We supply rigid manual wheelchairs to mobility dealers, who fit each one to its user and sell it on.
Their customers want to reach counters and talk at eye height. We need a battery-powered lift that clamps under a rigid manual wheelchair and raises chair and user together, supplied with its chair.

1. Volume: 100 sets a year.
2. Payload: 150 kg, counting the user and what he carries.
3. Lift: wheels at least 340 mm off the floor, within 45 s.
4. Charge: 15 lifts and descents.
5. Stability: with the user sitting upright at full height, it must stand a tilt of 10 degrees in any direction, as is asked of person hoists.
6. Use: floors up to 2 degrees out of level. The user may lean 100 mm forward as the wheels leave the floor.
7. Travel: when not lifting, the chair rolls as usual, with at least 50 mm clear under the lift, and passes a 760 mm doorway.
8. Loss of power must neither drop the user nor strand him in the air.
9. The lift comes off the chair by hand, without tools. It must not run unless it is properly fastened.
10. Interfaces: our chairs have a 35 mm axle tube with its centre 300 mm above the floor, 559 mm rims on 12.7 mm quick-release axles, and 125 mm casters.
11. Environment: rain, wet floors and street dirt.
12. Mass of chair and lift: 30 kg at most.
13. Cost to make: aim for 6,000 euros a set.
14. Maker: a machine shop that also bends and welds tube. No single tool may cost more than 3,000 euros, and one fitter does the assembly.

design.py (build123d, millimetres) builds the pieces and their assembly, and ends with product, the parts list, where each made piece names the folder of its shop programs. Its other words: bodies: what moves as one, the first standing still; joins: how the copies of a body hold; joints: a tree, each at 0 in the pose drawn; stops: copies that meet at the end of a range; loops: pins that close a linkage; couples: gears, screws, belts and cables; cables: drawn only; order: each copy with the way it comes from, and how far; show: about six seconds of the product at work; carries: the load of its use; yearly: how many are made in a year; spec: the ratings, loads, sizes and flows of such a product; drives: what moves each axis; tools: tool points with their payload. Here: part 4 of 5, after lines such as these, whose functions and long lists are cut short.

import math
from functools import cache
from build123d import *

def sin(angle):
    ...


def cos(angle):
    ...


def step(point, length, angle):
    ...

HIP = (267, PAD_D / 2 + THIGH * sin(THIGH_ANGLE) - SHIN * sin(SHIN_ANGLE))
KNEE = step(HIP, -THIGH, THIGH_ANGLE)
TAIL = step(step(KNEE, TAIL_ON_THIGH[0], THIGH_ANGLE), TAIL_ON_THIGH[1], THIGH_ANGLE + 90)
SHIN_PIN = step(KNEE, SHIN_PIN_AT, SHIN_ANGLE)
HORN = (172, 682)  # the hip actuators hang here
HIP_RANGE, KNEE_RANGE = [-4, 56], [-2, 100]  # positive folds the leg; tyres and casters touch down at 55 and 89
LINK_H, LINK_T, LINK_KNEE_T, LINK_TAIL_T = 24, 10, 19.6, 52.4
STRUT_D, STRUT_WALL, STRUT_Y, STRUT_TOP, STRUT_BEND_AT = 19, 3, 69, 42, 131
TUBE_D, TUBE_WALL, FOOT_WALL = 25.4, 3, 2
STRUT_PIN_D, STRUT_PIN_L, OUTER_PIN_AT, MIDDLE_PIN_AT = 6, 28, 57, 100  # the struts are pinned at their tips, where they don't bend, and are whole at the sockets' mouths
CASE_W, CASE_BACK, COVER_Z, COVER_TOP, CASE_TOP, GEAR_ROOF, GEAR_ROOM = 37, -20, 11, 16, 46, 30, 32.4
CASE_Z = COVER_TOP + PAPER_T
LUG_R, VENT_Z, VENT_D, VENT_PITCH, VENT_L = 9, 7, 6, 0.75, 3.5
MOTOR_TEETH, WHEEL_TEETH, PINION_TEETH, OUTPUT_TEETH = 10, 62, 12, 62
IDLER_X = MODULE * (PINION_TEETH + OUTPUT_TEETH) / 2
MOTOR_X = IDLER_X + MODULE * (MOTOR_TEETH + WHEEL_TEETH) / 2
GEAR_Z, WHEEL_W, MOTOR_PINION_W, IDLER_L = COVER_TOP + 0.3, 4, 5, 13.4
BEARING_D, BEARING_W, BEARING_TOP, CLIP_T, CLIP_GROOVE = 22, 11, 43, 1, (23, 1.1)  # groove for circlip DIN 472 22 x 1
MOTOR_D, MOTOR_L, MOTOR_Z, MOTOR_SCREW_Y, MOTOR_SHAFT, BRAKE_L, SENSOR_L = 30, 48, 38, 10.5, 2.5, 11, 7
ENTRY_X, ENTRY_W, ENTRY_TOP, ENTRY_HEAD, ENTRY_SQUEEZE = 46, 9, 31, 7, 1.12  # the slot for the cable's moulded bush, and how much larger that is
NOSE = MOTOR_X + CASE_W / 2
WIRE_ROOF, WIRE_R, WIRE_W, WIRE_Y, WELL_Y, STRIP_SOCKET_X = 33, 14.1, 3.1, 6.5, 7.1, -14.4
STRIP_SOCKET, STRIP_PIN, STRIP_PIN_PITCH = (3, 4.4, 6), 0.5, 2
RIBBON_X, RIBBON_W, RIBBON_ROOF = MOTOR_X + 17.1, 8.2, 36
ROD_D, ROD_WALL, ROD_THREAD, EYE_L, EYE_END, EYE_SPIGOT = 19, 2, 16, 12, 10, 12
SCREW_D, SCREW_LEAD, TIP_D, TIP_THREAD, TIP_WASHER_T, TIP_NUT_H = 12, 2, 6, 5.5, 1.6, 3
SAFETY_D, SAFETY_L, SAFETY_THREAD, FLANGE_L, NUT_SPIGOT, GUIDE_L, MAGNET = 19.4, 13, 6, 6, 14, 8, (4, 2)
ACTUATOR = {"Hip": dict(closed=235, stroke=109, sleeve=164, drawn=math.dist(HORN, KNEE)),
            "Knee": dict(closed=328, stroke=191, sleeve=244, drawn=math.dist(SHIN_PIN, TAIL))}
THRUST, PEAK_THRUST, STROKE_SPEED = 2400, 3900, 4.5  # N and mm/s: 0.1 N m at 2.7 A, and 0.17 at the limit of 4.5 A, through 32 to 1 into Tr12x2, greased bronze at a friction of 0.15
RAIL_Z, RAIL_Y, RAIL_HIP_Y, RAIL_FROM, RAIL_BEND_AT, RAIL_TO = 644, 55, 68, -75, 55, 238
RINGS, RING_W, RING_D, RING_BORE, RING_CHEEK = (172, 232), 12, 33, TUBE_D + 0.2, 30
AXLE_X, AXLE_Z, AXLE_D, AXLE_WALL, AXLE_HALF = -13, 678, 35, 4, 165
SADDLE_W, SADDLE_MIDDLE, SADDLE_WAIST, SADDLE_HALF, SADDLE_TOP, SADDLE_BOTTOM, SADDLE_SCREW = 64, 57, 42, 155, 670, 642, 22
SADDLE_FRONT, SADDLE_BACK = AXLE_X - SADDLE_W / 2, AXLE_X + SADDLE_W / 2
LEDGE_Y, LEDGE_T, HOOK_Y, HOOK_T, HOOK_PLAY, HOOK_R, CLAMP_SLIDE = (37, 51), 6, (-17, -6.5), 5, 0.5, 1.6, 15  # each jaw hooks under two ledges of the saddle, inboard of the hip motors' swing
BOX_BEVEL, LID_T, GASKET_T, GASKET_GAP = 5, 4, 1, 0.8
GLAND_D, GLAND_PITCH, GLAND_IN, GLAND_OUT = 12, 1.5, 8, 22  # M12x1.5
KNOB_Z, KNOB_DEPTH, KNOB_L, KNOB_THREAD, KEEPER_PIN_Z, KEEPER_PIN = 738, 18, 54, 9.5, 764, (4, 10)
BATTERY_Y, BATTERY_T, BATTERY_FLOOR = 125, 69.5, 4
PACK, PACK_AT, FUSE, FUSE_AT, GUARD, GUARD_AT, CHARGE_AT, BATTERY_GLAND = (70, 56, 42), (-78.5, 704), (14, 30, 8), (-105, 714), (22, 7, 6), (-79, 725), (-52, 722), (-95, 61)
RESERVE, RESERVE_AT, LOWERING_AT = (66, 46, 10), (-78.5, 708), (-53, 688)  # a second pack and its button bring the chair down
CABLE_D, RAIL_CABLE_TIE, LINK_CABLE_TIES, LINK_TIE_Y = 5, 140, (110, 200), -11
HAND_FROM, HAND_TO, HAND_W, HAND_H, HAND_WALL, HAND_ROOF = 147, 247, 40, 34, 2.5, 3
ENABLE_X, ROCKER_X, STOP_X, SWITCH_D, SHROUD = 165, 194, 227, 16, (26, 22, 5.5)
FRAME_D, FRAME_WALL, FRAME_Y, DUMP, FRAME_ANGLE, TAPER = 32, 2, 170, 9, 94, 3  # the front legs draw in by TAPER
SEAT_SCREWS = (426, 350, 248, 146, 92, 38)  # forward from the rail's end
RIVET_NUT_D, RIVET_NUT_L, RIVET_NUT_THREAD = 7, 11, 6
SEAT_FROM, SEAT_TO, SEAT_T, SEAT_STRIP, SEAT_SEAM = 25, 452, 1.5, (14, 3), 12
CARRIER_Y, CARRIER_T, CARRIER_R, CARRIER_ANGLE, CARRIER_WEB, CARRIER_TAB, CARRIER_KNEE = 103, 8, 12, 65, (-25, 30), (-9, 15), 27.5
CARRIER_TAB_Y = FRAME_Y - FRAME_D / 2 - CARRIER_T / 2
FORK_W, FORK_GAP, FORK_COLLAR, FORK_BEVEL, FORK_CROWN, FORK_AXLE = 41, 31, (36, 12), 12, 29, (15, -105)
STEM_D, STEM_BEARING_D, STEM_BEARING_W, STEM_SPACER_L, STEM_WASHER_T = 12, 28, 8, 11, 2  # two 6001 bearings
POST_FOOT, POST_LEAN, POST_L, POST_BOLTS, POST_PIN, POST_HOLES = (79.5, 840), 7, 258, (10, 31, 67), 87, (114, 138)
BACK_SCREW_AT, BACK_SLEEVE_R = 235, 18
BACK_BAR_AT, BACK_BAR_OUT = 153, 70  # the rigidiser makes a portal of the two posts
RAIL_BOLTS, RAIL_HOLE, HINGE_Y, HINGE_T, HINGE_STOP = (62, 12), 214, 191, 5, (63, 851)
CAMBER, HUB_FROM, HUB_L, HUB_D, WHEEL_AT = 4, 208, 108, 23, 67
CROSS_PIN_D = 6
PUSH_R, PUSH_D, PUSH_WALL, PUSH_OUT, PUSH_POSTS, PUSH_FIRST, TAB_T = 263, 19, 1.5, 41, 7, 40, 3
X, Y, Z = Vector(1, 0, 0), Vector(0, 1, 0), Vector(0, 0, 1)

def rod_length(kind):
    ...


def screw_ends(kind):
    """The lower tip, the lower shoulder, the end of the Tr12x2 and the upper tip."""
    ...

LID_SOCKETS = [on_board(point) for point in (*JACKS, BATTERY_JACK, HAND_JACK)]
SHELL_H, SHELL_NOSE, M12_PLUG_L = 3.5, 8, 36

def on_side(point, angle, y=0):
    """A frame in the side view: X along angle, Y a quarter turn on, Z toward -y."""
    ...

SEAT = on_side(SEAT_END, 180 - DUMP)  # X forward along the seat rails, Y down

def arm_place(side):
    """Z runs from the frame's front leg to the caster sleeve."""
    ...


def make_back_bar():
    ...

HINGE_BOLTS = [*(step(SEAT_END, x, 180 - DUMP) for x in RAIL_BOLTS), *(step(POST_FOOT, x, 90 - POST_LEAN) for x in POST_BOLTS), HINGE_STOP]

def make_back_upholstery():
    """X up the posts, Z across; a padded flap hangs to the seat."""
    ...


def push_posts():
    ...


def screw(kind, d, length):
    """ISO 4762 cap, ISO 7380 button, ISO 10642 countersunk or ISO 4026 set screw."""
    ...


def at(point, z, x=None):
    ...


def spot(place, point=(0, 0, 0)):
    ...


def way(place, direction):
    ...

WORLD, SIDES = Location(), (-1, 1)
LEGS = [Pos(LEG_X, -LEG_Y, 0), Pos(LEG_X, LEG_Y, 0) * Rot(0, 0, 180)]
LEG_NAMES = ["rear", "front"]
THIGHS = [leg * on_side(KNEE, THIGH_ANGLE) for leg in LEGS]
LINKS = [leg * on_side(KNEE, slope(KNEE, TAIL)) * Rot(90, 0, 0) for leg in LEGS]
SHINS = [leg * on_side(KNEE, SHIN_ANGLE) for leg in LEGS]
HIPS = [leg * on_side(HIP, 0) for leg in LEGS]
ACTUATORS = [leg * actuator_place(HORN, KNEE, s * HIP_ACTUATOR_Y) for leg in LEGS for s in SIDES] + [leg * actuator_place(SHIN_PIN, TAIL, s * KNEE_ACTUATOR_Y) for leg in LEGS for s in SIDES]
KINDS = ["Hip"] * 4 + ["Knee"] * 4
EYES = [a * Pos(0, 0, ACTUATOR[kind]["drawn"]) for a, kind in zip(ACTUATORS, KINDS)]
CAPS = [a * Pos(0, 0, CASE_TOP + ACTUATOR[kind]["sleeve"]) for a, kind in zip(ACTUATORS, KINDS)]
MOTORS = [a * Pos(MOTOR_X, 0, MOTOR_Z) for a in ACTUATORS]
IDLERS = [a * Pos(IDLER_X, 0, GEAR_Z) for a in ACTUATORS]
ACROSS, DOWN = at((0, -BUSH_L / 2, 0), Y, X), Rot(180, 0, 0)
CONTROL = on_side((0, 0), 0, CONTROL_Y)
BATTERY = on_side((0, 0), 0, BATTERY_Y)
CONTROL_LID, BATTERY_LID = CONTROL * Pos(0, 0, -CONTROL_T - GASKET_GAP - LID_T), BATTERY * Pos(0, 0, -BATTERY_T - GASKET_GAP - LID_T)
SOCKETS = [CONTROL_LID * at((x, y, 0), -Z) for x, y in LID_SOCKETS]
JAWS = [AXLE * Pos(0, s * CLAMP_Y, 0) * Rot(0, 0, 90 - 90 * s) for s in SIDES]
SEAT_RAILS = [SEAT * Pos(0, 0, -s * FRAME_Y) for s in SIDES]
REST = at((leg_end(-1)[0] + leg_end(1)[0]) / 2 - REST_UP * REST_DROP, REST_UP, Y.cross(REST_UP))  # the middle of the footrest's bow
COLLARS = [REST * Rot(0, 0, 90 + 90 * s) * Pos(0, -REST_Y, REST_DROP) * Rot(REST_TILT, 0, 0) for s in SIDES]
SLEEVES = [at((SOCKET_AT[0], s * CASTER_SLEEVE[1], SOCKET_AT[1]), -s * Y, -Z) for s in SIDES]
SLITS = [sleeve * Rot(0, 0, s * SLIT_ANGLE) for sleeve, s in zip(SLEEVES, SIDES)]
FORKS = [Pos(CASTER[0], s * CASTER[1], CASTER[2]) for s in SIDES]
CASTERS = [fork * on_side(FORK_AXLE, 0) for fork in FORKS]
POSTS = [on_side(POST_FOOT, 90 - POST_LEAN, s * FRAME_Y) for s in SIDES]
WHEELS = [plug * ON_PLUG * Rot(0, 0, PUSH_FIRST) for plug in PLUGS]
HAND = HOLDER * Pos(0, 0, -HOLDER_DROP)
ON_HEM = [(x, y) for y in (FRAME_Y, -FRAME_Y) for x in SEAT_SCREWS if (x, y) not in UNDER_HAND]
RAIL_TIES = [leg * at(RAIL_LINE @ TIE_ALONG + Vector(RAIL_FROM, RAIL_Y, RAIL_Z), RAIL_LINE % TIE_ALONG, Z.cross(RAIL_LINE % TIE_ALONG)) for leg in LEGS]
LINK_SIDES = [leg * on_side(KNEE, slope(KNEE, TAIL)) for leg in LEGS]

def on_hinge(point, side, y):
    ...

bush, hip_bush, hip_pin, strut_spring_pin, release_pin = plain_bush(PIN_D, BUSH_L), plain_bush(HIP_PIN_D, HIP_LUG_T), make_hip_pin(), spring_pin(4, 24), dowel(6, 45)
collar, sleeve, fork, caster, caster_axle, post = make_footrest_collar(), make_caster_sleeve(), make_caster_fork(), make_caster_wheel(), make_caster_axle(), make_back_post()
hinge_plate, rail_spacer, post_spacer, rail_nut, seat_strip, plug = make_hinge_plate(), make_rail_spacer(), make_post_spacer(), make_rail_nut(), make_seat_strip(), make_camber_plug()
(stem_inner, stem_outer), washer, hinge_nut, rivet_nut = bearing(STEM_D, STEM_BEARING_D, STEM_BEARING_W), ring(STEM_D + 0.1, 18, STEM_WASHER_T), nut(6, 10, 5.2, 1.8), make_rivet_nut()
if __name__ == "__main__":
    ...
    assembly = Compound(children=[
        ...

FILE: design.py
        *[place * at((x, y, WHEEL_AT + 2), -Z) * screw("ISO7380", 4, 12) for place in WHEELS for x, y in push_posts()],  # Push rim screw
        *[place * post for place in POSTS],  # Back post
        on_side(POST_FOOT, 90 - POST_LEAN) * at((BACK_BAR_AT, 0, -FRAME_Y), -X, -Y) * make_back_bar(),  # Back bar-1
        *[place * at((POST_PIN, 0, s * TUBE_D / 2), -s * Z) * release_pin for place, s in zip(POSTS, SIDES)],  # Release pin
        *[on_side((0, 0), 0, y) * hinge_plate for y in (-HINGE_Y, HINGE_Y + HINGE_T)],  # Hinge plate
        *[place * at((x, 0, 0), -s * Z, X) * rail_spacer for place, s in zip(SEAT_RAILS, SIDES) for x in RAIL_BOLTS],  # Rail spacer
        *[place * at((RAIL_HOLE, 0, s * (FRAME_D / 2 + CARRIER_T)), s * Z) * screw("ISO7380", 5, 20) for place, s in zip(SEAT_RAILS, SIDES)],  # Carrier screw
        *[place * at((x, 0, 0), -s * Z, X) * post_spacer for place, s in zip(POSTS, SIDES) for x in POST_BOLTS],  # Post spacer
        *[on_hinge(point, s, HINGE_Y + HINGE_T) * screw("ISO7380", 6, 60) for s in SIDES for point in HINGE_BOLTS[:2]],  # Rail bolt
        *[on_hinge(point, s, HINGE_Y + HINGE_T) * screw("ISO7380", 6, 50) for s in SIDES for point in HINGE_BOLTS[2:5]],  # Post bolt
        *[on_hinge(HINGE_STOP, s, HINGE_Y + HINGE_T) * screw("ISO7380", 6, 16) for s in SIDES],  # Hinge stop screw
        *[on_hinge(point, s, y) * DOWN * hinge_nut for s in SIDES for point, y in zip(HINGE_BOLTS, [CARRIER_TAB_Y - CARRIER_T / 2] * 2 + [FRAME_Y - TUBE_D / 2] * 3 + [HINGE_Y])],  # Hinge nut
        on_side(POST_FOOT, 90 - POST_LEAN) * make_back_upholstery(),  # Back upholstery-1
        *[place * at((BACK_SCREW_AT, RIVET_NUT_L - TUBE_D / 2, 0), -Y) * rivet_nut for place in POSTS],  # Post rivet nut
        *[place * at((BACK_SCREW_AT, -BACK_SLEEVE_R, 0), -Y) * screw("ISO7380", 5, 16) for place in POSTS],  # Back screw
    ])


# ---- The product
TITANIUM, BLUE, DARK, BLACK, POLISHED = "#80796a anodised aluminium", "#1d4c70 anodised aluminium", "#2b2c2f anodised aluminium", "#19191a anodised aluminium", "polished aluminium"
AL = "aluminium 6061-T6"


def made(names, material, finish, **more):
    return {name: {"folder": name.lower().replace(" ", "_"), "material": material, "finish": finish, **more} for name in names.split(", ")}


def bought(names, what, finish=None, material=None, grams=None, **more):
    given = {"finish": finish, "material": material, "grams": grams, **more}
    return {name: {"bought": what, **{key: value for key, value in given.items() if value}} for name in names.split(", ")}


def thread(male, d, pitch, start, end):
    return {"male": male, "d": d, "pitch": pitch, "from": list(start), "to": list(end)}


def copies(name, index=0, count=1):
    """The names of the index-th set of count copies."""
    return [f"{name}-{index * count + k + 1}" for k in range(count)]


def each(names, index=0, count=1):
    return [copy for name in names.split(", ") for copy in copies(name, index, count)]


MOTOR_UNIT = "DC motor 30 mm 24 V, 50 W at 4800 rpm for 10% duty, 4.5 A for 10 s, with hardened 10-tooth pinion, spring-applied brake 0.05 N m and two-channel Hall encoder"
SCREW_UNIT = "rolled lead screw Tr12x2 with keyed bronze drive nut and bronze safety nut, greased"
BEARING_UNIT = "double-row angular ball bearing 30/8-2RS, 8 x 22 x 11"
M12_KINDS = {"Actuator": "Y-coded, 4 poles of 6 A and 4 of 0.5 A, 30 V", "Battery": "L-coded, 5 poles, 63 V 16 A", "Hand": "A-coded, 5 poles, 30 V 4 A"}  # IEC 61076-2-113, -111 and -101
WHEEL_UNIT = "wheelchair wheel 25-559 with tyre, ball-bearing hub and 12.7 mm push-button axle"
CASTER_UNIT = "caster wheel 125 x 25 with ball bearings and tapped axle"
SWITCH_THREAD = [thread(True, SWITCH_D, 1, (0, 0, 0), (0, 0, -8))]
SCREW_THREADS = {kind: [thread(True, TIP_D, 1, (0, 0, z), (0, 0, z + s * TIP_THREAD)) for z, s in ((screw_ends(kind)[0], 1), (screw_ends(kind)[3], -1))] for kind in ACTUATOR}
ROD_THREADS = {kind: [thread(False, ROD_THREAD, 1, (0, 0, z), (0, 0, z + s * (NUT_SPIGOT + 1))) for z, s in ((0, 1), (rod_length(kind), -1))] for kind in ACTUATOR}
pieces = {
    **made("Axle saddle, Clamp jaw, Left hip bracket, Right hip bracket, Caster fork, Axle tube, Pitch arm", AL, BLUE),
    **made("Rear outer rail, Rear inner rail, Front outer rail, Front inner rail, Outer strut", "aluminium 7075-T6", TITANIUM),
    **made("Knuckle", "aluminium 7075-T6", BLACK),
    **made("Middle strut, Foot tube, Gear case, Case cover, Motor can, Pin spacer", AL, TITANIUM),
    **made("Left side frame, Right side frame, Cross brace, Left caster arm, Right caster arm, Caster sleeve, Footrest bow, Footrest loop, Footrest bar, Back post, Back bar", AL, TITANIUM),
    **made("Hip outer tube, Knee outer tube", "aluminium 6063-T6", TITANIUM),
    **made("Hip rod", AL, TITANIUM, threads=ROD_THREADS["Hip"]),
    **made("Knee rod", AL, TITANIUM, threads=ROD_THREADS["Knee"]),
    **made("Rod eye", AL, TITANIUM, threads=[thread(True, ROD_THREAD, 1, (0, 0, -EYE_L - EYE_SPIGOT), (0, 0, -EYE_L - 2))]),
    **made("Left thigh plate, Right thigh plate, Middle link, Rail tie, Footrest collar, Left stem housing, Right stem housing", AL, DARK),
    **made("Tee, Tee cap, Hinge plate, Seat strip, Push rim, Push rim post, Rail nut, Saddle nut, Hand plate, Inner spacer, Outer spacer", AL, BLACK),
    **made("Left axle carrier, Right axle carrier", "aluminium 5052-H32", "black paint"),
    **made("Control box, Control lid, Axle keeper, Battery box, Battery lid, Camber plug", AL, POLISHED),
    **made("Thigh pin, Horn pin, Shin pin, Hip pin", "stainless steel 420", "stainless steel"),
    **made("Idler pinion, Idler wheel, Output gear", "case-hardening steel 16MnCr5", "steel"),
    **made("End cap, Tip guide", "acetal (POM)", "#6f6a60 plastic"),
    **made("Cover gasket", "card", "dark grey card"),
    **made("Hand holder", "stainless steel 430", "stainless steel"),
    **made("Rail spacer, Post spacer, Hand housing", "PA12", "black plastic"),
    **made("Foot cap, Foot ring, Clamp liner, Control gasket, Battery gasket", "rubber EPDM", "black rubber"),

    **made("Battery pad, Tube gasket", "foam", "dark grey foam"),
    **made("Seat sling", "fabric", "black fabric"),
    **made("Controller board, Hip switch strip, Knee switch strip", "FR4", "green"),
    **bought("Motor stator", MOTOR_UNIT, "steel", "steel", 115, threads=[thread(False, 3, 0.5, (0, s * MOTOR_SCREW_Y, 0), (0, s * MOTOR_SCREW_Y, 5)) for s in SIDES]),
    **bought("Motor rotor", MOTOR_UNIT, "copper", "steel", 60),
    **bought("Motor pinion", MOTOR_UNIT, "steel", "case-hardening steel 16MnCr5"),
    **bought("Motor brake", MOTOR_UNIT, "blackened steel", "steel", 30),
    **bought("Hall encoder", MOTOR_UNIT, "black plastic", "PBT-GF30", 4),
    **bought("Hip lead screw", SCREW_UNIT, "steel", "steel C45", threads=SCREW_THREADS["Hip"]),
    **bought("Knee lead screw", SCREW_UNIT, "steel", "steel C45", threads=SCREW_THREADS["Knee"]),
    **bought("Drive nut", SCREW_UNIT, "bronze", "phosphor bronze", threads=[thread(True, ROD_THREAD, 1, (0, 0, z), (0, 0, z + run)) for z, run in ((FLANGE_L, NUT_SPIGOT), (0, -SAFETY_THREAD))]),
    **bought("Safety nut", SCREW_UNIT, "bronze", "phosphor bronze", threads=[thread(False, ROD_THREAD, 1, (0, 0, SAFETY_L), (0, 0, SAFETY_L - SAFETY_THREAD - 1))]),
    **bought("Screw bearing inner, Screw bearing outer", BEARING_UNIT, "steel", "bearing steel 100Cr6"),
    **bought("Stem bearing inner, Stem bearing outer", "sealed ball bearing 6001-2RS, 12 x 28 x 8", "steel", "bearing steel 100Cr6"),
    **bought("Bearing clip", "circlip DIN 472, 22 x 1", "blackened steel", "spring steel", flexible=True),
    **bought("Nut magnet", "MAGNET 4x2"), **bought("Jaw magnet", "MAGNET 3x3"), **bought("Hand magnet", "MAGNET 12x3"),
    **bought("Clamp sensor", "sealed reed sensor 4 x 19 with leads, normally open, 30 V 0.25 A", "black plastic", "PBT-GF30"),
    **bought("Limit switch", "surface-mount reed switch 10 x 2.5, normally closed, 30 V 0.25 A", "black plastic", "ABS"),
    **bought("Strip plug", "right-angle 2-pin header, 2 mm pitch, 30 V 1 A", "black plastic", "PA6"),
    **bought("Strip socket", "2-pole socket with leads, 2 mm pitch, 30 V 1 A", "black plastic", "PA6"),
    **bought("Cable bush", "right-angle sealing bush, moulded onto an 8-core cable 2 x 0.5 + 6 x 0.14 mm2", "black rubber", "rubber CR"),
    **bought("Vent plug", "screw-in membrane vent M6x0.75 with O-ring, IP67", "black plastic", "PA6", threads=[thread(True, VENT_D, VENT_PITCH, (0, 0, 0), (0, 0, -VENT_L))]),
    **bought("Base bush, Eye bush, Knee bush", "sintered bronze bush 10 x 12 x 14", "bronze", "sintered bronze"),
    **bought("Hip bush", "sintered bronze bush 12 x 14 x 7", "bronze", "sintered bronze"),
    **bought("Idler bush", "wrapped bronze bush 5 x 7 x 5", "bronze", "phosphor bronze"),
    **{name: {"bought": f"slotted spring pin ISO 8752, {d} x {length}", "finish": "blackened steel", "material": "spring steel"}
       for name, d, length in (("Knuckle spring pin", 4, 24), ("Socket spring pin", STRUT_PIN_D, STRUT_PIN_L), ("Tee spring pin", 4, 24), ("Sleeve spring pin", CROSS_PIN_D, FRAME_D), ("Plug spring pin", CROSS_PIN_D, AXLE_D))},
    **bought("Keeper knob", "knob screw M6 x 54", "polished aluminium", "stainless steel 304", 35, threads=[thread(True, 6, 1, (0, 0, -KNOB_L), (0, 0, 15 - KNOB_L))]),
    **bought("Rail cable tie, Link cable tie", "cable tie 3.6 mm", "black plastic", "PA6", flexible=True),
    **bought("Clamp lever", "adjustable clamping lever M6 x 40", "black plastic", "zinc", threads=[thread(True, 6, 1, (0, 0, 0), (0, 0, -40))]),
    **{name: {"bought": f"ribbed plug for {d} mm tube", "finish": "black plastic", "material": "LDPE"} for name, d in (("Rail plug", TUBE_D), ("Strut plug", STRUT_D), ("Frame plug", FRAME_D))},
    **bought("Seat rivet nut, Carrier rivet nut, Post rivet nut", "knurled rivet nut M5, flush head", "zinc steel", "steel", threads=[thread(False, 5, 0.8, (0, 0, 0), (0, 0, RIVET_NUT_THREAD))]),
    **bought("Rod seal", "ORING 19x2"),
    **bought("Battery gland, Hand gland", "GLAND M12"),
    **bought("Carrier grommet", "rubber grommet for a 10 mm hole", "black rubber", "rubber EPDM"),
    **bought("Charge cap", "dust cap for a 10 mm jack", "black rubber", "rubber EPDM"),
    **bought("Gap pad", "self-adhesive thermal gap pad 10 x 10 x 4.5, 6 W/mK", "grey rubber", "silicone"),
    **bought("Socket shell", "front-mounted M12 shell with O-ring, IP67", "nickel", "zinc", threads=[thread(True, GLAND_D, GLAND_PITCH, (0, 0, 0), (0, 0, -LID_T)), thread(True, GLAND_D, 1, (0, 0, SHELL_H), (0, 0, SHELL_H + SHELL_NOSE))]),
    **{f"{name} socket": {"bought": f"board-mounted M12 socket insert with O-ring, {kind}", "finish": "black plastic", "material": "PA6"} for name, kind in M12_KINDS.items()},
    **{f"{name} plug": {"bought": f"moulded M12 cable plug, {kind}", "finish": "black plastic", "material": "PA6", "threads": [thread(False, GLAND_D, 1, (0, 0, 0), (0, 0, SHELL_NOSE + 1))]} for name, kind in M12_KINDS.items()},
    **bought("Battery pack", "lithium-ion pack 6S1P 18650, 21.6 V 3 Ah 20 A, with protection board and thermistor", "blue plastic", "steel", 300),
    **bought("Reserve pack", "lithium-polymer pack 6S, 22.2 V 0.35 Ah 10 A, with protection board, thermistor, 10 A fuse and a charge input limited to 0.2 A", "blue plastic", "PVC", 65),
    **bought("Fuse holder", "blade fuse holder with 15 A 32 V fuse", "black plastic", "PA6"),
    **bought("Charge guard", "in-line 2 A 32 V fuse with 3 A 40 V blocking diode", "black plastic", "PA6"),
    **bought("Charge socket", "JACK 5.5x2.1"), **bought("Socket nut", "ISO4035 M8x1"),
    **bought("Stop button", "latching stop button switch 16 mm, normally closed, 30 V 5 A", "stainless steel", "stainless steel 304", 35, threads=SWITCH_THREAD),
    **bought("Rocker switch", "round rocker switch 16 mm, (on)-off-(on), 30 V 2 A", "black plastic", "PA6", threads=SWITCH_THREAD),
    **bought("Enable button", "sealed push button switch 16 mm, normally open, 30 V 2 A", "black plastic", "PA6", threads=SWITCH_THREAD),
    **bought("Lowering button", "sealed push button switch 16 mm, normally open, 30 V 10 A", "red plastic", "PA6", threads=SWITCH_THREAD),
    **bought("Switch nut", "panel nut M16x1", "nickel", "brass C360", threads=[thread(False, SWITCH_D, 1, (0, 0, 0), (0, 0, 3))]),
    **bought("Rear wheel", WHEEL_UNIT, BLACK, AL, 620),
    **bought("Tyre", WHEEL_UNIT, "black rubber", "rubber", 330),
    **bought("Wheel axle", WHEEL_UNIT, "blackened steel", "steel", 120),
    **bought("Caster wheel", CASTER_UNIT, "black rubber", "rubber", 190),
    **bought("Caster axle", CASTER_UNIT, "steel", "steel", threads=[thread(False, 8, 1.25, (0, 0, -FORK_GAP / 2), (0, 0, FORK_GAP / 2))]),
    **bought("Back upholstery", "padded wheelchair back upholstery, 340 wide", "black fabric", "foam", 330),
    **bought("Saddle screw", "ISO4762 M6x25"), **bought("Box screw", "ISO4762 M5x25"), **bought("Bracket screw", "ISO7380 M5x16"), **bought("Back screw", "ISO7380 M5x16", "blackened steel"),
    **bought("Tube screw", "ISO10642 M3x45"), **bought("Cover screw", "ISO10642 M3x12"), **bought("Cap screw", "ISO10642 M3x16"),
    **bought("Tie screw", "ISO4762 M5x45"), **bought("Horn screw", "ISO7380 M5x16", "blackened steel"), **bought("Thigh screw", "ISO7380 M5x12", "blackened steel"),
    **bought("Seat washer", "finishing washer M5, 13 x 3", "black plastic", "PA6"),
    **bought("Seat screw, Holder screw", "ISO7380 M5x20", "stainless steel"), **bought("Board screw", "ISO7380 M3x5"), **bought("Lid screw", "ISO7380 M3x12"), **bought("Caster screw", "ISO7380 M8x16", "stainless steel"),
    **bought("Push rim screw", "ISO7380 M4x12", "blackened steel"), **bought("Rail bolt", "ISO7380 M6x60", "stainless steel"), **bought("Post bolt", "ISO7380 M6x50", "stainless steel"), **bought("Hinge stop screw", "ISO7380 M6x16", "stainless steel"),
    **bought("Hip screw", "ISO10642 M5x12", "blackened steel"), **bought("Tee screw", "ISO4762 M3x16", "blackened steel"), **bought("Motor screw", "ISO4762 M3x8"), **bought("Sleeve screw", "ISO4762 M5x18"), **bought("Stem bolt", "ISO4762 M12x45"),
    **bought("Link set screw", "ISO4026 M4x5"), **bought("Shin set screw, Collar set screw", "ISO4026 M4x8"), **bought("Carrier screw", "ISO7380 M5x20"), **bought("Housing screw", "TAPPING 2.9x13"),
    **bought("Axle key", "ISO2338 6x20"), **bought("Keeper pin", "ISO2338 4x10"), **bought("Release pin", "ISO2338 6x45"),
    **bought("Gear nut, Guide nut", "ISO4035 M6"), **bought("Guide washer", "ISO7089 M6"), **bought("Stem washer", "shim ring DIN 988, 12 x 18 x 2", "steel", "steel"), **bought("Hinge nut", "ISO7040 M6"),
}  # screws without a lock nut, the thin nuts and the rods' threads are set with medium threadlocker
bodies, joints, loops, couples, stops, drives, joins = {"frame": ["Axle saddle-1"]}, [], [], [], [], [], []


def joint(name, kind, on, moves, place, axis, point=(0, 0, 0), **more):
    joints.append({"name": name, "type": kind, "on": on, "moves": moves, "at": spot(place, point), "axis": way(place, axis), **more})


def put(names, place, *moves):
    """One step of the order: the pieces leave their place by these moves."""
    if len(moves) > 1:
        return {"put": names, "path": [way(place, move) for move in moves]}
    return {"put": names, "from": way(place, moves[0].normalized()), "travel": moves[0].length}


def group(name, *steps):
    return {"group": name, "steps": [{"put": s} if isinstance(s, list) else s for s in steps]}


def actuator(n):
    """Bodies, joints and order of the n-th actuator."""
    kind, a, leg = KINDS[n], ACTUATORS[n], LEG_NAMES[n % 4 // 2]
    size, name, own = ACTUATOR[kind], f"{leg} {kind.lower()} {'ab'[n % 2]}", lambda names, count=1: each(names, n, count)
    (tube,), (strip,), (spindle,), (ram,) = (copies(f"{kind} {piece}", n % 4) for piece in ("outer tube", "switch strip", "lead screw", "rod"))
    bodies[f"{name} case"] = [tube, strip, *own("Gear case, Case cover, Cover gasket, Vent plug, Base bush, Cable bush, Strip socket, Strip plug, Motor stator, Motor brake, Hall encoder, Motor can, Screw bearing outer, Bearing clip, End cap, Rod seal"),
                              *own("Tube screw, Cover screw, Motor screw, Idler bush, Limit switch, Tube gasket, Cap screw", 2)]
    bodies[f"{name} rod"] = [ram, *own("Drive nut, Safety nut, Nut magnet, Rod eye, Eye bush")]
    bodies[f"{name} screw"] = [spindle, *own("Output gear, Gear nut, Screw bearing inner, Tip guide, Guide washer, Guide nut")]
    bodies[f"{name} idler"] = own("Idler pinion, Idler wheel")
    bodies[f"{name} rotor"] = own("Motor rotor, Motor pinion")
    ends = [size["closed"] - size["drawn"], size["closed"] + size["stroke"] - size["drawn"]]
    joint(f"{name} eye", "hinge", "frame" if kind == "Hip" else f"{leg} shin", f"{name} case", a, Y)
    joint(f"{name} stroke", "slide", f"{name} case", f"{name} rod", CAPS[n], Z, range=ends)
    joint(f"{name} screw", "hinge", f"{name} case", f"{name} screw", a, Z, (0, 0, CASE_TOP - BEARING_W / 2))
    joint(f"{name} idler", "hinge", f"{name} case", f"{name} idler", IDLERS[n], Z, (0, 0, IDLER_L / 2))
    joint(f"{name} rotor", "hinge", f"{name} case", f"{name} rotor", MOTORS[n], Z, (0, 0, 3))
    loops.append({"between": [f"{name} rod", f"{leg} thigh"], "at": spot(EYES[n]), "axis": way(a, Y)})
    stops.extend([{"joint": f"{name} stroke", "at": ends[0], "between": own("Safety nut, Bearing clip")}, {"joint": f"{name} stroke", "at": ends[1], "between": own("Drive nut, Tip guide")}])
    couples.extend([{"follows": f"{name} screw", "drive": f"{name} stroke", "ratio": -360 / SCREW_LEAD, "between": [spindle, *own("Drive nut")], "unit": True},
                    {"follows": f"{name} idler", "drive": f"{name} screw", "ratio": -OUTPUT_TEETH / PINION_TEETH, "between": own("Idler pinion, Output gear")},
                    {"follows": f"{name} rotor", "drive": f"{name} idler", "ratio": -WHEEL_TEETH / MOTOR_TEETH, "between": own("Motor pinion, Idler wheel")}])
    lower_bush, upper_bush = own("Idler bush", 2)
    joins.extend([*own(pair), "press"] for pair in ("Base bush, Case cover", "Eye bush, Rod eye", "Idler wheel, Idler pinion", "Screw bearing outer, Gear case"))
    joins.extend([[lower_bush, *own("Case cover"), "press"], [upper_bush, *own("Gear case"), "press"]])
    joins.append([*own("Motor can, Gear case"), "glue"])  # a bead of silicone, so that the can twists off
    joins.extend([[*own("Screw bearing inner"), spindle, "press"], *([*own(pair), "glue"] for pair in ("Nut magnet, Drive nut", "Strip socket, Gear case")),
                  *([part, strip, "solder"] for part in own("Limit switch", 2) + own("Strip plug"))])
    reach, (case_gasket, cap_gasket) = size["drawn"] + 30, own("Tube gasket", 2)
    return [
        group(f"{name} motor", own("Motor stator, Motor rotor, Motor pinion, Motor brake, Hall encoder")),
        group(f"{name} eye", own("Rod eye"), put(own("Eye bush"), a, 20 * Y)),
        group(f"{name} spindle", [spindle, *own("Drive nut, Safety nut")], put(own("Nut magnet"), a, -10 * X), put(own("Tip guide"), a, 20 * Z), put(own("Guide washer"), a, 15 * Z), put(own("Guide nut"), a, 15 * Z),
              put([ram], a, size["stroke"] * Z + 40 * Z), put([f"@{name} eye"], a, 20 * Z)),
        group(f"{name} idler", own("Idler pinion"), put(own("Idler wheel"), a, -10 * Z)),
        group(f"{name} strip", [strip], put(own("Limit switch", 2) + own("Strip plug"), a, 10 * X)),
        group(f"{name} cover", own("Case cover"), put(own("Base bush"), a, 20 * Y), put([lower_bush], a, 10 * Z), put(own("Vent plug"), a, -20 * Z)),
        group(f"{name} cap", own("End cap"), {"put": own("Rod seal"), "in_place": "opened"}, put([cap_gasket], a, -5 * Z)),
        group(name, own("Gear case"), put([upper_bush], a, -25 * Z), put(own("Screw bearing inner, Screw bearing outer"), a, 20 * Z), put(own("Bearing clip"), a, 10 * Z), put([f"@{name} motor"], a, 40 * Z),
              put(own("Motor screw", 2), a, -30 * Z), put(own("Strip socket"), a, 10 * Z), put(own("Cable bush"), a, -20 * Z),  # all leads are joined and potted before the gears go in
              put([f"@{name} spindle"], a, 35 * Z), put(own("Output gear"), a, -25 * Z), put(own("Gear nut"), a, -15 * Z), put([f"@{name} idler"], a, -25 * Z),
              put(own("Cover gasket"), a, -15 * Z), put([f"@{name} cover"], a, -15 * Z), put(own("Cover screw", 2), a, -20 * Z), put([case_gasket], a, reach * Z), put([tube], a, reach * Z), put(own("Tube screw", 2), a, -55 * Z),
              put([f"@{name} strip"], a, reach * Z), put([f"@{name} cap"], a, (reach - size["sleeve"]) * Z), put(own("Cap screw", 2), a, 20 * Z), put(own("Motor can"), a, 80 * Z))]


def lever_arm(base, tip, pivot):
    return abs((tip[0] - base[0]) * (pivot[1] - base[1]) - (tip[1] - base[1]) * (pivot[0] - base[0])) / math.dist(base, tip)


def leg_module(n):
    """Bodies, joints and order of the n-th leg with its rails."""
    name, leg, shin, own = LEG_NAMES[n], LEGS[n], SHINS[n], lambda names, count=1: each(names, n, count)
    bodies[f"{name} thigh"] = [*own("Left thigh plate, Right thigh plate, Middle link, Link set screw"), *own("Thigh pin, Hip pin, Hip screw, Link cable tie", 2), *own("Thigh screw", 4)]
    bodies[f"{name} shin"] = [*own("Knuckle, Middle strut, Knuckle spring pin, Foot tube, Foot ring"), *own("Knee bush, Shin pin, Shin set screw, Outer strut, Socket spring pin, Foot cap", 2), *own("Tee, Tee cap, Tee spring pin, Strut plug", 3), *own("Tee screw", 6)]
    joint(f"{name} hip", "hinge", "frame", f"{name} thigh", HIPS[n], -Z, range=HIP_RANGE)
    joint(f"{name} knee", "hinge", f"{name} thigh", f"{name} shin", shin, Z, range=KNEE_RANGE)
    for axis, motor, arm in (("hip", 2 * n, lever_arm(HORN, KNEE, HIP)), ("knee", 4 + 2 * n, lever_arm(SHIN_PIN, TAIL, KNEE))):
        drives.append({"joint": f"{name} {axis}", "by": each("Motor stator, Motor rotor", motor), "rated": round(2 * THRUST * arm / 1000), "peak": round(2 * PEAK_THRUST * arm / 1000),
                       "speed": round(math.degrees(STROKE_SPEED / arm), 1), "brake": True})
    tees, struts, tee_pins, (knuckle_copy,), (foot,) = own("Tee", 3), own("Outer strut", 2), own("Tee spring pin", 3), own("Knuckle"), own("Foot tube")
    brackets, plates, rails = own("Left hip bracket, Right hip bracket"), own("Left thigh plate, Right thigh plate"), [f"{name.title()} {side} rail-1" for side in ("outer", "inner")]
    joins.extend([*([copy, knuckle_copy, "press"] for copy in own("Knee bush, Socket spring pin", 2) + own("Knuckle spring pin")), *([copy, foot, "press"] for copy in own("Foot cap", 2) + own("Foot ring")),
                  *([d, t, "press"] for d, t in zip(tee_pins, tees)), *([b, bracket, "press"] for b, bracket in zip(own("Hip bush", 2), brackets)),
                  *([p, tube, "press"] for p, tube in zip(own("Strut plug", 3) + own("Rail plug", 2), struts + own("Middle strut") + rails)), *([barrel, tube, "glue"] for barrel, tube in zip(own("Rail nut", 2), rails)),
                  *([barrel, tube, "glue"] for barrel, tube in zip(own("Saddle nut", 2), rails[::1 - 2 * n])),
                  [*own("Rail cable tie"), rails[1], "tie"], *([tie, *own("Middle link"), "tie"] for tie in own("Link cable tie", 2))])
    steps = [group(f"{name} foot", [foot], put(own("Foot ring"), shin, -210 * Z), put(own("Foot cap", 2)[:1], shin, 40 * Z), put(own("Foot cap", 2)[1:], shin, -40 * Z)),
             group(f"{name} knuckle", [knuckle_copy], *(put([b], shin, s * 20 * Z) for b, s in zip(own("Knee bush", 2), (1, -1))))]
    for k, s in enumerate((1, -1)):
        steps.append(group(f"{name} side {k + 1}", [brackets[k]], put([own("Hip bush", 2)[k]], shin, s * 15 * Z), put([own("Hip pin", 2)[k]], shin, -s * 30 * Z),
                           put([plates[k]], shin, s * 20 * Z), put([own("Hip screw", 2)[k]], shin, s * 20 * Z)))
    steps.append(group(f"{name} hip pair", own("Horn pin"), *(put([f"@{name} hip {ab}"], shin, s * 60 * Z) for ab, s in (("a", 1), ("b", -1))), *(put([c], shin, s * 30 * Z) for c, s in zip(own("Pin spacer", 2), (1, -1)))))
    steps.append(group(f"{name} leg", [f"@{name} knuckle"], *(put([f"@{name} knee {ab}"], ACTUATORS[4 + 2 * n], 60 * Z) for ab in "ab"), *(put([c], shin, s * 80 * Z) for c, s in zip(own("Shin pin", 2), (1, -1))),
                       put(own("Shin set screw", 2), shin, -20 * Y), put(struts + own("Middle strut"), shin, 100 * X), put(own("Knuckle spring pin") + own("Socket spring pin", 2), shin, -35 * Y), put(own("Strut plug", 3), shin, -12 * X),
                       put(tees, shin, 25 * X), put(tee_pins, shin, 30 * Y), put([f"@{name} foot"], shin, 40 * X), put(own("Tee cap", 3), shin, 30 * X), put(own("Tee screw", 6), shin, 25 * X),
                       put(own("Middle link"), THIGHS[n], 450 * X), put([f"@{name} hip pair"], ACTUATORS[2 * n], -80 * Z), put(own("Thigh pin", 2), shin, 130 * Z),
                       put(own("Link set screw"), LINKS[n], 30 * Z), *(put([f"@{name} side {k + 1}"], shin, s * 40 * Z) for k, s in enumerate((1, -1))),
                       *(put([*own("Thigh screw", 4)[2 * k:2 * k + 2], own("Horn screw", 2)[k]], shin, s * 25 * Z) for k, s in enumerate((1, -1)))))
    return steps


order = [s for n in range(2) for s in leg_module(n)]
order = [s for n in range(8) for s in actuator(n)] + order
for n, side in enumerate(("left", "right")):
    bodies[f"{side} wheel"] = [*each("Rear wheel, Tyre, Push rim", n), *each("Push rim post, Push rim screw", n, PUSH_POSTS)]
    bodies[f"{side} fork"] = [*each("Caster fork, Outer spacer, Caster axle", n), *each("Stem bearing outer, Caster screw", n, 2)]
    bodies[f"{side} caster"] = copies("Caster wheel", n)
    joint(f"{side} wheel", "hinge", "frame", f"{side} wheel", WHEELS[n], Z, (0, 0, WHEEL_AT))
    joint(f"{side} swivel", "hinge", "frame", f"{side} fork", FORKS[n], Z, (0, 0, -STEM_BEARING_W / 2))
    joint(f"{side} caster", "hinge", f"{side} fork", f"{side} caster", CASTERS[n], Z)
    frame_copy, arm, carrier = f"{side.title()} side frame-1", f"{side.title()} caster arm-1", f"{side.title()} axle carrier-1"
    joins.extend([*([a, b, "weld"] for a, b in ((frame_copy, "Cross brace-1"), (frame_copy, arm), (arm, f"Caster sleeve-{n + 1}"), (carrier, "Axle tube-1"), (f"Back post-{n + 1}", "Back bar-1"))),  # TIG
                  *([post, f"Push rim-{n + 1}", "weld"] for post in copies("Push rim post", n, PUSH_POSTS)),
                  *([race, f"Caster fork-{n + 1}", "press"] for race in copies("Stem bearing outer", n, 2)), [*each("Release pin, Back post", n), "press"], [f"Camber plug-{n + 1}", "Axle tube-1", "glue"], [f"Footrest collar-{n + 1}", frame_copy, "glue"],
                  *([cross, f"Caster sleeve-{n + 1}", "press"] for cross in copies("Sleeve spring pin", n, 2)), [*each("Plug spring pin, Camber plug", n), "press"], [*each("Wheel axle, Camber plug", n), "snap"],
                  *([copy, f"Clamp jaw-{n + 1}", "glue"] for copy in copies("Clamp liner", n) + copies("Jaw magnet", n, 2)), [f"Clamp sensor-{n + 1}", "Axle saddle-1", "glue"],
                  [f"Hand magnet-{n + 1}", "Hand housing-1", "glue"], [f"Hand magnet-{n + 1}", "Hand holder-1", "magnet"], [f"Frame plug-{n + 1}", frame_copy, "press"],
                  *([copy, frame_copy, "crimp"] for copy in copies("Carrier rivet nut", n) + copies("Seat rivet nut", n, len(SEAT_SCREWS))), [*each("Post rivet nut, Back post", n), "crimp"]])
    order += [group(f"{side} push rim", copies("Push rim", n), put(copies("Push rim post", n, PUSH_POSTS), WHEELS[n], -10 * Z)),
              group(f"{side} wheel", each("Rear wheel, Tyre, Wheel axle", n), put([f"@{side} push rim"], WHEELS[n], 40 * Z), put(copies("Push rim screw", n, PUSH_POSTS), WHEELS[n], -25 * Z)),
              group(f"{side} jaw", copies("Clamp jaw", n), put(copies("Clamp liner", n) + copies("Jaw magnet", n, 2), WORLD, -40 * Z))]
BOARD_SOCKETS = [*copies("Actuator socket", 0, 8), "Battery socket-1", "Hand socket-1"]
joins += [["Footrest loop-1", "Footrest bow-1", "weld"], ["Footrest bar-1", "Footrest loop-1", "weld"], *([copy, "Battery lid-1", "glue"] for copy in each("Fuse holder, Charge guard, Battery pad")),
          *([copy, "Control box-1", "glue"] for copy in copies("Gap pad", 0, 8)), *([copy, "Controller board-1", "solder"] for copy in BOARD_SOCKETS),
          ["Battery pack-1", "Battery box-1", "glue"], ["Reserve pack-1", "Battery pack-1", "glue"],  # double-sided tape
          ["Axle key-1", "Axle saddle-1", "press"], ["Keeper pin-1", "Axle keeper-1", "press"], ["Pitch arm-1", "Axle tube-1", "weld"]]
bodies["charge cap"] = ["Charge cap-1"]
joint("charge cap", "slide", "frame", "charge cap", BATTERY_LID, -Z, (*CHARGE_AT, 0), range=[0, 10], loose=True, holds_by=["Charge cap-1", "Charge socket-1"])


def both(names, place, move, count=1):
    """The same step on the chair's left and right; move is the right side's."""
    return [put(each(names, n, count), place, Vector(move.X, s * move.Y, move.Z)) for n, s in enumerate(SIDES)]


order += [
    group("footrest", ["Footrest loop-1"], put(["Footrest bar-1"], REST, -70 * X), put(["Footrest bow-1"], REST, -30 * X)),
    group("axle", ["Axle tube-1"], put(["Pitch arm-1"], WORLD, -180 * Y), put(["Left axle carrier-1", "Right axle carrier-1"], SEAT, -40 * Y), *both("Camber plug", WORLD, 60 * Y), put(copies("Plug spring pin", 0, 2), WORLD, 40 * X),
          put(["Carrier grommet-1"], WORLD, 15 * Y)),
    group("seat", ["Seat sling-1"], put(copies("Seat strip", 0, 2), SEAT, SEAT_TO * X)),
    group("back", ["Back bar-1"], put(copies("Back post", 0, 2), POSTS[0], 30 * Y)),
    group("hand control", ["Hand housing-1"], put(each("Stop button, Rocker switch, Enable button"), HAND, 35 * Z), put(copies("Switch nut", 0, 3), HAND, -35 * Z), put(copies("Hand magnet", 0, 2), HAND, 10 * Y),
          put(["Hand plate-1"], HAND, -10 * Z), put([*copies("Housing screw", 0, 4), "Hand gland-1"], HAND, -20 * Z)),
    group("chair", ["Cross brace-1"], put(each("Left side frame, Right side frame"), SEAT, -40 * Y), *(put([f"{side} caster arm-1"], arm_place(s)[0].location, 30 * Z) for side, s in zip(("Left", "Right"), SIDES)),
          *(put([f"Caster sleeve-{n + 1}"], SLEEVES[n], -50 * Z) for n in range(2)), *(put(copies("Footrest collar", n), COLLARS[n], -30 * Z) for n in range(2)), put(["@footrest"], REST, -70 * Z),
          *(put(copies("Collar set screw", n), COLLARS[n], 15 * Y) for n in range(2)),
          put(["Left stem housing-1"], WORLD, -35 * Y), put(["Right stem housing-1"], WORLD, 35 * Y), *(put([*copies("Sleeve spring pin", n, 2), f"Sleeve screw-{n + 1}"], SLITS[n], 40 * Y) for n in range(2)),
          put(copies("Frame plug", 0, 2), SEAT, -12 * X), put(copies("Seat rivet nut", 0, 12), SEAT, -20 * Y), *both("Carrier rivet nut", WORLD, -20 * Y),
          put(["@seat"], SEAT, -30 * Y), put(["Hand holder-1"], SEAT, -40 * Y), put(copies("Seat washer", 0, len(ON_HEM)), SEAT, -10 * Y),
          put(copies("Seat screw", 0, len(ON_HEM)) + copies("Holder screw", 0, 2), SEAT, -25 * Y), put(["@hand control"], HAND, -40 * Y),
          put(["@axle"], SEAT, 40 * Y), *both("Carrier screw", WORLD, -25 * Y),
          *both("Rail spacer", WORLD, 20 * Y, 2), *both("Hinge plate", WORLD, 20 * Y),
          *both("Post spacer", POSTS[0] * Rot(0, 0, POST_LEAN - 90) * Rot(-90, 0, 0), 60 * Z, 3), put(["@back"], POSTS[0], 100 * X), *both("Rail bolt", WORLD, 70 * Y, 2), *both("Post bolt", WORLD, 60 * Y, 3), *both("Hinge stop screw", WORLD, 20 * Y),
          *both("Hinge nut", WORLD, -12 * Y, 6), *both("Release pin", WORLD, 50 * Y), put(copies("Post rivet nut", 0, 2), POSTS[0], -20 * Y), put(["Back upholstery-1"], POSTS[0], 270 * X), put(copies("Back screw", 0, 2), POSTS[0], -25 * Y)),
    *(group(f"{side} fork", copies("Caster fork", n), put(each("Stem bearing inner, Stem bearing outer", 2 * n), WORLD, 35 * Z), put(each("Inner spacer, Outer spacer", n), WORLD, 25 * Z),
            put(each("Stem bearing inner, Stem bearing outer", 2 * n + 1), WORLD, 20 * Z)) for n, side in enumerate(("left", "right"))),
    group("control lid", ["Control lid-1"], *(put([shell], CONTROL, -15 * Z) for shell in copies("Socket shell", 0, len(SOCKETS)))),
    group("board", ["Controller board-1"], put(BOARD_SOCKETS, CONTROL, -10 * Z)),
    group("control", ["Control box-1"], put(copies("Gap pad", 0, 8), CONTROL, -35 * Z), put(["@board"], CONTROL, -40 * Z), put(copies("Board screw", 0, 4), CONTROL, -35 * Z), put(["Control gasket-1"], CONTROL, -25 * Z),
          put(["@control lid"], CONTROL, -25 * Z), put(copies("Lid screw", 0, 4), CONTROL, -15 * Z)),
    group("keeper", ["Axle keeper-1"], put(["Keeper pin-1"], WORLD, 15 * X)),
    group("battery lid", ["Battery lid-1"], put(each("Charge socket, Lowering button"), BATTERY, -20 * Z), put(["Socket nut-1", "Switch nut-4"], BATTERY, 20 * Z),
          put(each("Battery pad, Fuse holder, Charge guard"), BATTERY, 20 * Z), put(["Charge cap-1"], BATTERY, -10 * Z)),
    group("battery", ["Battery box-1"], put(["Battery pack-1"], BATTERY, -70 * Z), put(["Reserve pack-1"], BATTERY, -30 * Z), put(["Battery gland-1"], WORLD, -15 * Z), put(["Battery gasket-1"], BATTERY, -15 * Z), put(["@battery lid"], BATTERY, -25 * Z),
          put(copies("Lid screw", 1, 4), BATTERY, -15 * Z)),
    group("saddle", ["Axle saddle-1"], put(copies("Clamp sensor", 0, 2), WORLD, 15 * X)),
    {"put": ["Rail tie-1"]},
    put(["Rear outer rail-1", "Rear inner rail-1"], WORLD, 140 * X), put(["Front outer rail-1", "Front inner rail-1"], WORLD, -60 * X),
    *(put(copies(name, n, 2), leg, travel * X) for n, leg in enumerate(LEGS) for name, travel in (("Saddle nut", -85), ("Rail plug", -15), ("Rail nut", 15))),
    put(["@saddle"], WORLD, 40 * Z), put([*copies("Saddle screw", 0, 4), "Axle key-1"], WORLD, 35 * Z),
    put(["@control", "@battery"], WORLD, 30 * Z), put(copies("Tie screw", 0, 2), WORLD, 50 * X), put(copies("Box screw", 0, 2), WORLD, -30 * X),
    # The saddle's screws are tightened once the legs are on, so that the rails settle in the brackets
    *(s for n, name in enumerate(LEG_NAMES) for s in (put([f"@{name} leg"], LEGS[n], 90 * X), put(copies("Bracket screw", n, 2), WORLD, 20 * Z))),
    put([*copies("Actuator plug", 0, 8), "Battery plug-1"], WORLD, 15 * Y),
    # From here to the hand plug is all that clamping the lift to its chair takes, without tools
    put(["@chair"], WORLD, 180 * Z), *(put([f"@{side} jaw"], jaw, -CLAMP_SLIDE * Y, 60 * Z) for side, jaw in zip(("left", "right"), JAWS)), put(each("Clamp lever", 0, 4), WORLD, 45 * Z),
    put(["@keeper"], WORLD, -30 * X), put(["Keeper knob-1"], WORLD, -60 * X), put(["Hand plug-1"], WORLD, 15 * Y),
    put(each("Stem washer", 0, 2), WORLD, -10 * Z), put(["@left fork", "@right fork"], WORLD, -30 * Z), put(each("Stem bolt", 0, 2), WORLD, -140 * Z),
    *(put(each("Caster wheel, Caster axle", n), WORLD, -100 * Z) for n in range(2)), put(["Caster screw-1", "Caster screw-3"], WORLD, 25 * Y), put(["Caster screw-2", "Caster screw-4"], WORLD, -25 * Y),
    *(put([f"@{side} wheel"], WHEELS[n], 70 * Z) for n, side in enumerate(("left", "right"))),
    {"put": copies("Rail cable tie", 0, 2) + copies("Link cable tie", 0, 4), "in_place": "tied"},
]


def on(body, place, *stations):
    """Points of a cable's way, each with its heading."""
    return [[body, spot(place, point), way(place, Vector(heading).normalized())] for point, heading in stations]


def cable(d, *runs, finish="black rubber"):
    return {"d": d, "finish": finish, "through": [station for run in runs for station in run]}


def from_jack(k):
    """Out of the plug on the control box's k-th socket."""
    return on("frame", SOCKETS[k], ((0, 0, SHELL_H + M12_PLUG_L), Z))


def under_saddle(k):
    """Four cables, two by two, go down behind the saddle and forward under it, so that none crosses the axle."""
    (x, z), outer = LID_SOCKETS[k], k < 6
    y, back, low = 3.5 + 5.6 * (k % 2), SADDLE_BACK + 9 + 5.6 * outer, SADDLE_BOTTOM - 6 - 5.6 * outer
    return from_jack(k) + on("frame", WORLD, (((x + back) / 2, y - 32, z - 4 * (k == 6)), ((back - x) / 50, 1, -0.2 * (k == 6))), ((back, y, 686), -Z), ((back, y, SADDLE_BOTTOM + 10), -Z), ((SADDLE_BACK - 7, y, low), -X), ((SADDLE_FRONT + 5, y, low), -X))


def hip_cable(n):
    """Comes down into the bush from a loop that gives it slack for the actuator's swing."""
    return on(f"{LEG_NAMES[n // 2]} hip {'ab'[n % 2]} case", ACTUATORS[n], ((NOSE + ENTRY_HEAD / 2, 0, CASE_Z - 5), Z), ((NOSE + ENTRY_HEAD / 2, 0, CASE_Z), Z))


def knee_cable(n):
    """Along the inner rail, over the hip bracket, down the middle link, between the two gear cases, and round the motor into the bush."""
    leg, s, hug = LEG_NAMES[n // 2], SIDES[n % 2], (CASE_W + ENTRY_HEAD) / 2
    rail, edge = RAIL_Z + TUBE_D / 2 + 3, -LINK_H / 2 - 3
    return [*on("frame", RAIL_TIES[n // 2], ((2.6 * s, (TUBE_D + CABLE_D) / 2, 0), Z)),
            *on("frame", LEGS[n // 2], ((RINGS[0], 74 + 2.7 * s, rail + 7), X), ((208 + 2.7 * s, 47, rail + 13), (0.4, -1, 0)), ((235, 19 + 2.7 * s, rail - 2), (1, -0.3, -0.6))),
            *on(f"{leg} thigh", LINK_SIDES[n // 2], ((285, edge + 4, -13 - 2.7 * s), (-1, -0.4, 0.1)), ((225, edge, -2.6 * s), -X), ((LINK_CABLE_TIES[0], edge, -2.6 * s), -X), ((98, edge - 0.8, -3.2 * s), (-1, -0.15, -0.1 * s))),
            *on(f"{leg} shin", SHINS[n // 2], ((60, -2, -16 * s), (1, -0.9, -0.2 * s))),
            *on(f"{leg} knee {'ab'[n % 2]} case", ACTUATORS[4 + n], ((-9, -s * hug, 29), (1, 0, 0.9)), ((MOTOR_X - 4, -s * hug, 58), (1, 0, 0.4)), ((MOTOR_X + 16, -s * 15.5, 57), (0.7, 0.7 * s, -0.5)),
                ((MOTOR_X + hug, 0, ENTRY_TOP), (0, 0.2 * s, -1)))]

def inner_leads(n):
    """From the back of the bush: two cores to the strip socket, potted in their groove, and a flat ribbon of six to the motor with its brake and encoder."""
    along = lambda *stations: on(f"{LEG_NAMES[n // 2 % 2]} {KINDS[n].lower()} {'ab'[n % 2]} case", ACTUATORS[n], *stations)
    top, high, back = MOTOR_Z + MOTOR_L + BRAKE_L + SENSOR_L / 2, WIRE_ROOF - 0.7, ENTRY_X - 1.5
    motor, over = MOTOR_X + MOTOR_D / 2, (ENTRY_TOP + RIBBON_ROOF) / 2

    def to_strip(aside):
        r, y = WIRE_R + aside, WIRE_Y + aside
        return along(((-r, 0, CASE_TOP - STRIP_SOCKET[2]), -Z), ((-r, 0, high + 3), -Z), ((*step((0, 0), r, 165), high), (0.26, 0.97, 0)), ((0, r, high), X), ((*step((0, 0), r, 40), high), (0.64, -0.77, 0)),
                     ((IDLER_X - 1, y, high), X), ((IDLER_X + 6, y, high), X), ((MOTOR_X - 4, y - 1, GEAR_ROOF - 1), (1, 0, -0.3)), ((back, y - 3, GEAR_ROOF - 3), X))

    return [*(cable(1, to_strip(0.55 * s), finish="white plastic") for s in SIDES),
            cable(1, along(((motor - 2, 0, top), X), ((motor + 1, 0, top - 3), -Z), ((motor + 1, 0, RIBBON_ROOF + 0.5), -Z), ((motor - 2, 0, over), -X), ((back, 0, over), -X),
                           ((back - 3, 0, over - 3), -Z), ((back, 0, over - 6), X)), finish="grey plastic")]


def coil(centre, r, turns, pitch):
    """Stations of a coiled lead about X."""
    return [((centre[0] + pitch * k / 4, centre[1] + r * cos(90 * k), centre[2] - r * sin(90 * k)), (pitch / (2 * math.pi * r), -sin(90 * k), -cos(90 * k))) for k in range(4 * turns + 1)]


def in_battery(d, *stations, finish="red plastic"):
    return cable(d, on("frame", BATTERY, *stations), finish=finish)


# Electrics
# BAT: 21.6 V (18 to 25.2) from the 6S pack through the 15 A fuse and a 3 x 1.5 mm2 cable to J9; 11 A at most, at lift-off. The charge socket (25.2 V, 1.5 A) has a 2 A fuse and a blocking diode, so its pin is dead.
# RESERVE: 22.2 V from the reserve pack through its own fuse and the lowering button to J9. By two diodes it feeds VM and the regulator, past the main pack, its fuse, the relay, the hand control and its cable;
# while the button is held the controller lowers the chair at half speed and does nothing else: 3 A for 75 s, a fifth of the reserve's charge. The reserve charges with the pack.
# STOP: BAT after the 1 A fuse F1 and the stop button in the hand control (J10), which is the main switch too: it feeds the coil of relay K1 and the regulator, so that nothing drains the pack while it is pressed.
# VM: BAT after the contact of K1; when that opens, every motor stops and every brake closes. The screws hold by themselves as well.
# 3V3: from STOP or RESERVE by a diode and a regulator, 80 mA, for the controller, the tilt sensor, the Hall encoders and the switches. A capacitor keeps it up for 0.3 s, until the motors stand and their counts are stored.
# Each actuator has one 8-core cable and one M12 socket, J1 to J8: motor (2 cores; its own DRV8874 bridge on VM, cooled by a gap pad on the box's floor; 3.1 A at most in use, limited to 4.5 A), brake (switched by Q2
# from VM, 0.1 A), 3V3, ground, encoder channels A and B, and its two limit switches in series; the last three go to inputs of the controller, and so does the bridge's measure of the motor's current.
# J1, J2 rear knee; J3, J4 rear hip; J5, J6 front knee; J7, J8 front hip. The controller lets the two of a pair differ by up to 0.5 mm so that their currents are alike, and stops both if either stalls.
# The counts are set anew with the wheels on the floor, at 0.6 A, on the limit switches at the ends of the ranges, which open 2 mm before the nuts meet their stops; a rise in current ends that move too.
# The up-and-down rocker reaches two inputs by J10, and has its ground through the enable button: both must be held. The two clamp sensors lie in series between two poles of J9, and reach one input.
# The controller lifts only with both jaws on their ledges, within 2 degrees of level and with the charge left to come down. It works each foot's load out from the knee currents, and only lowers once the rear one has under 150 N.
PACK_FACE, LID_WIRE, OUTLET = 0.5 - BATTERY_FLOOR - PACK[2], 4 - BATTERY_T - GASKET_GAP, (SADDLE_TOP + GLAND_IN, -BATTERY_GLAND[1])
RESERVE_FACE, FUSE_END, PACK_EDGE, HAND_PINS = -BATTERY_FLOOR - PACK[2] - RESERVE[2], FUSE_AT[1] - FUSE[1] / 2, PACK_AT[1] - 22, LID_T + HAND_H - 13
BATTERY_RUN = BATTERY_Y + BATTERY_GLAND[1]
cables = [
    *(cable(CABLE_D, from_jack(n), on("frame", WORLD, ((91 - 12 * n, -48 + 6 * n, 718 + 12 * n), (0.1, 1, -0.4)), ((106 - 2 * n, -20 + 5.2 * n, 678), (0.5, 0.1, -1))), knee_cable(n)) for n in range(2)),
    *(cable(CABLE_D, from_jack(2 + n), on("frame", WORLD, ((140 - 7 * n, -70 + 15 * n, 770 + 14 * n), (0.8, 0.5 * n - 0.5, -0.3 - 0.2 * n))), hip_cable(n)) for n in range(2)),
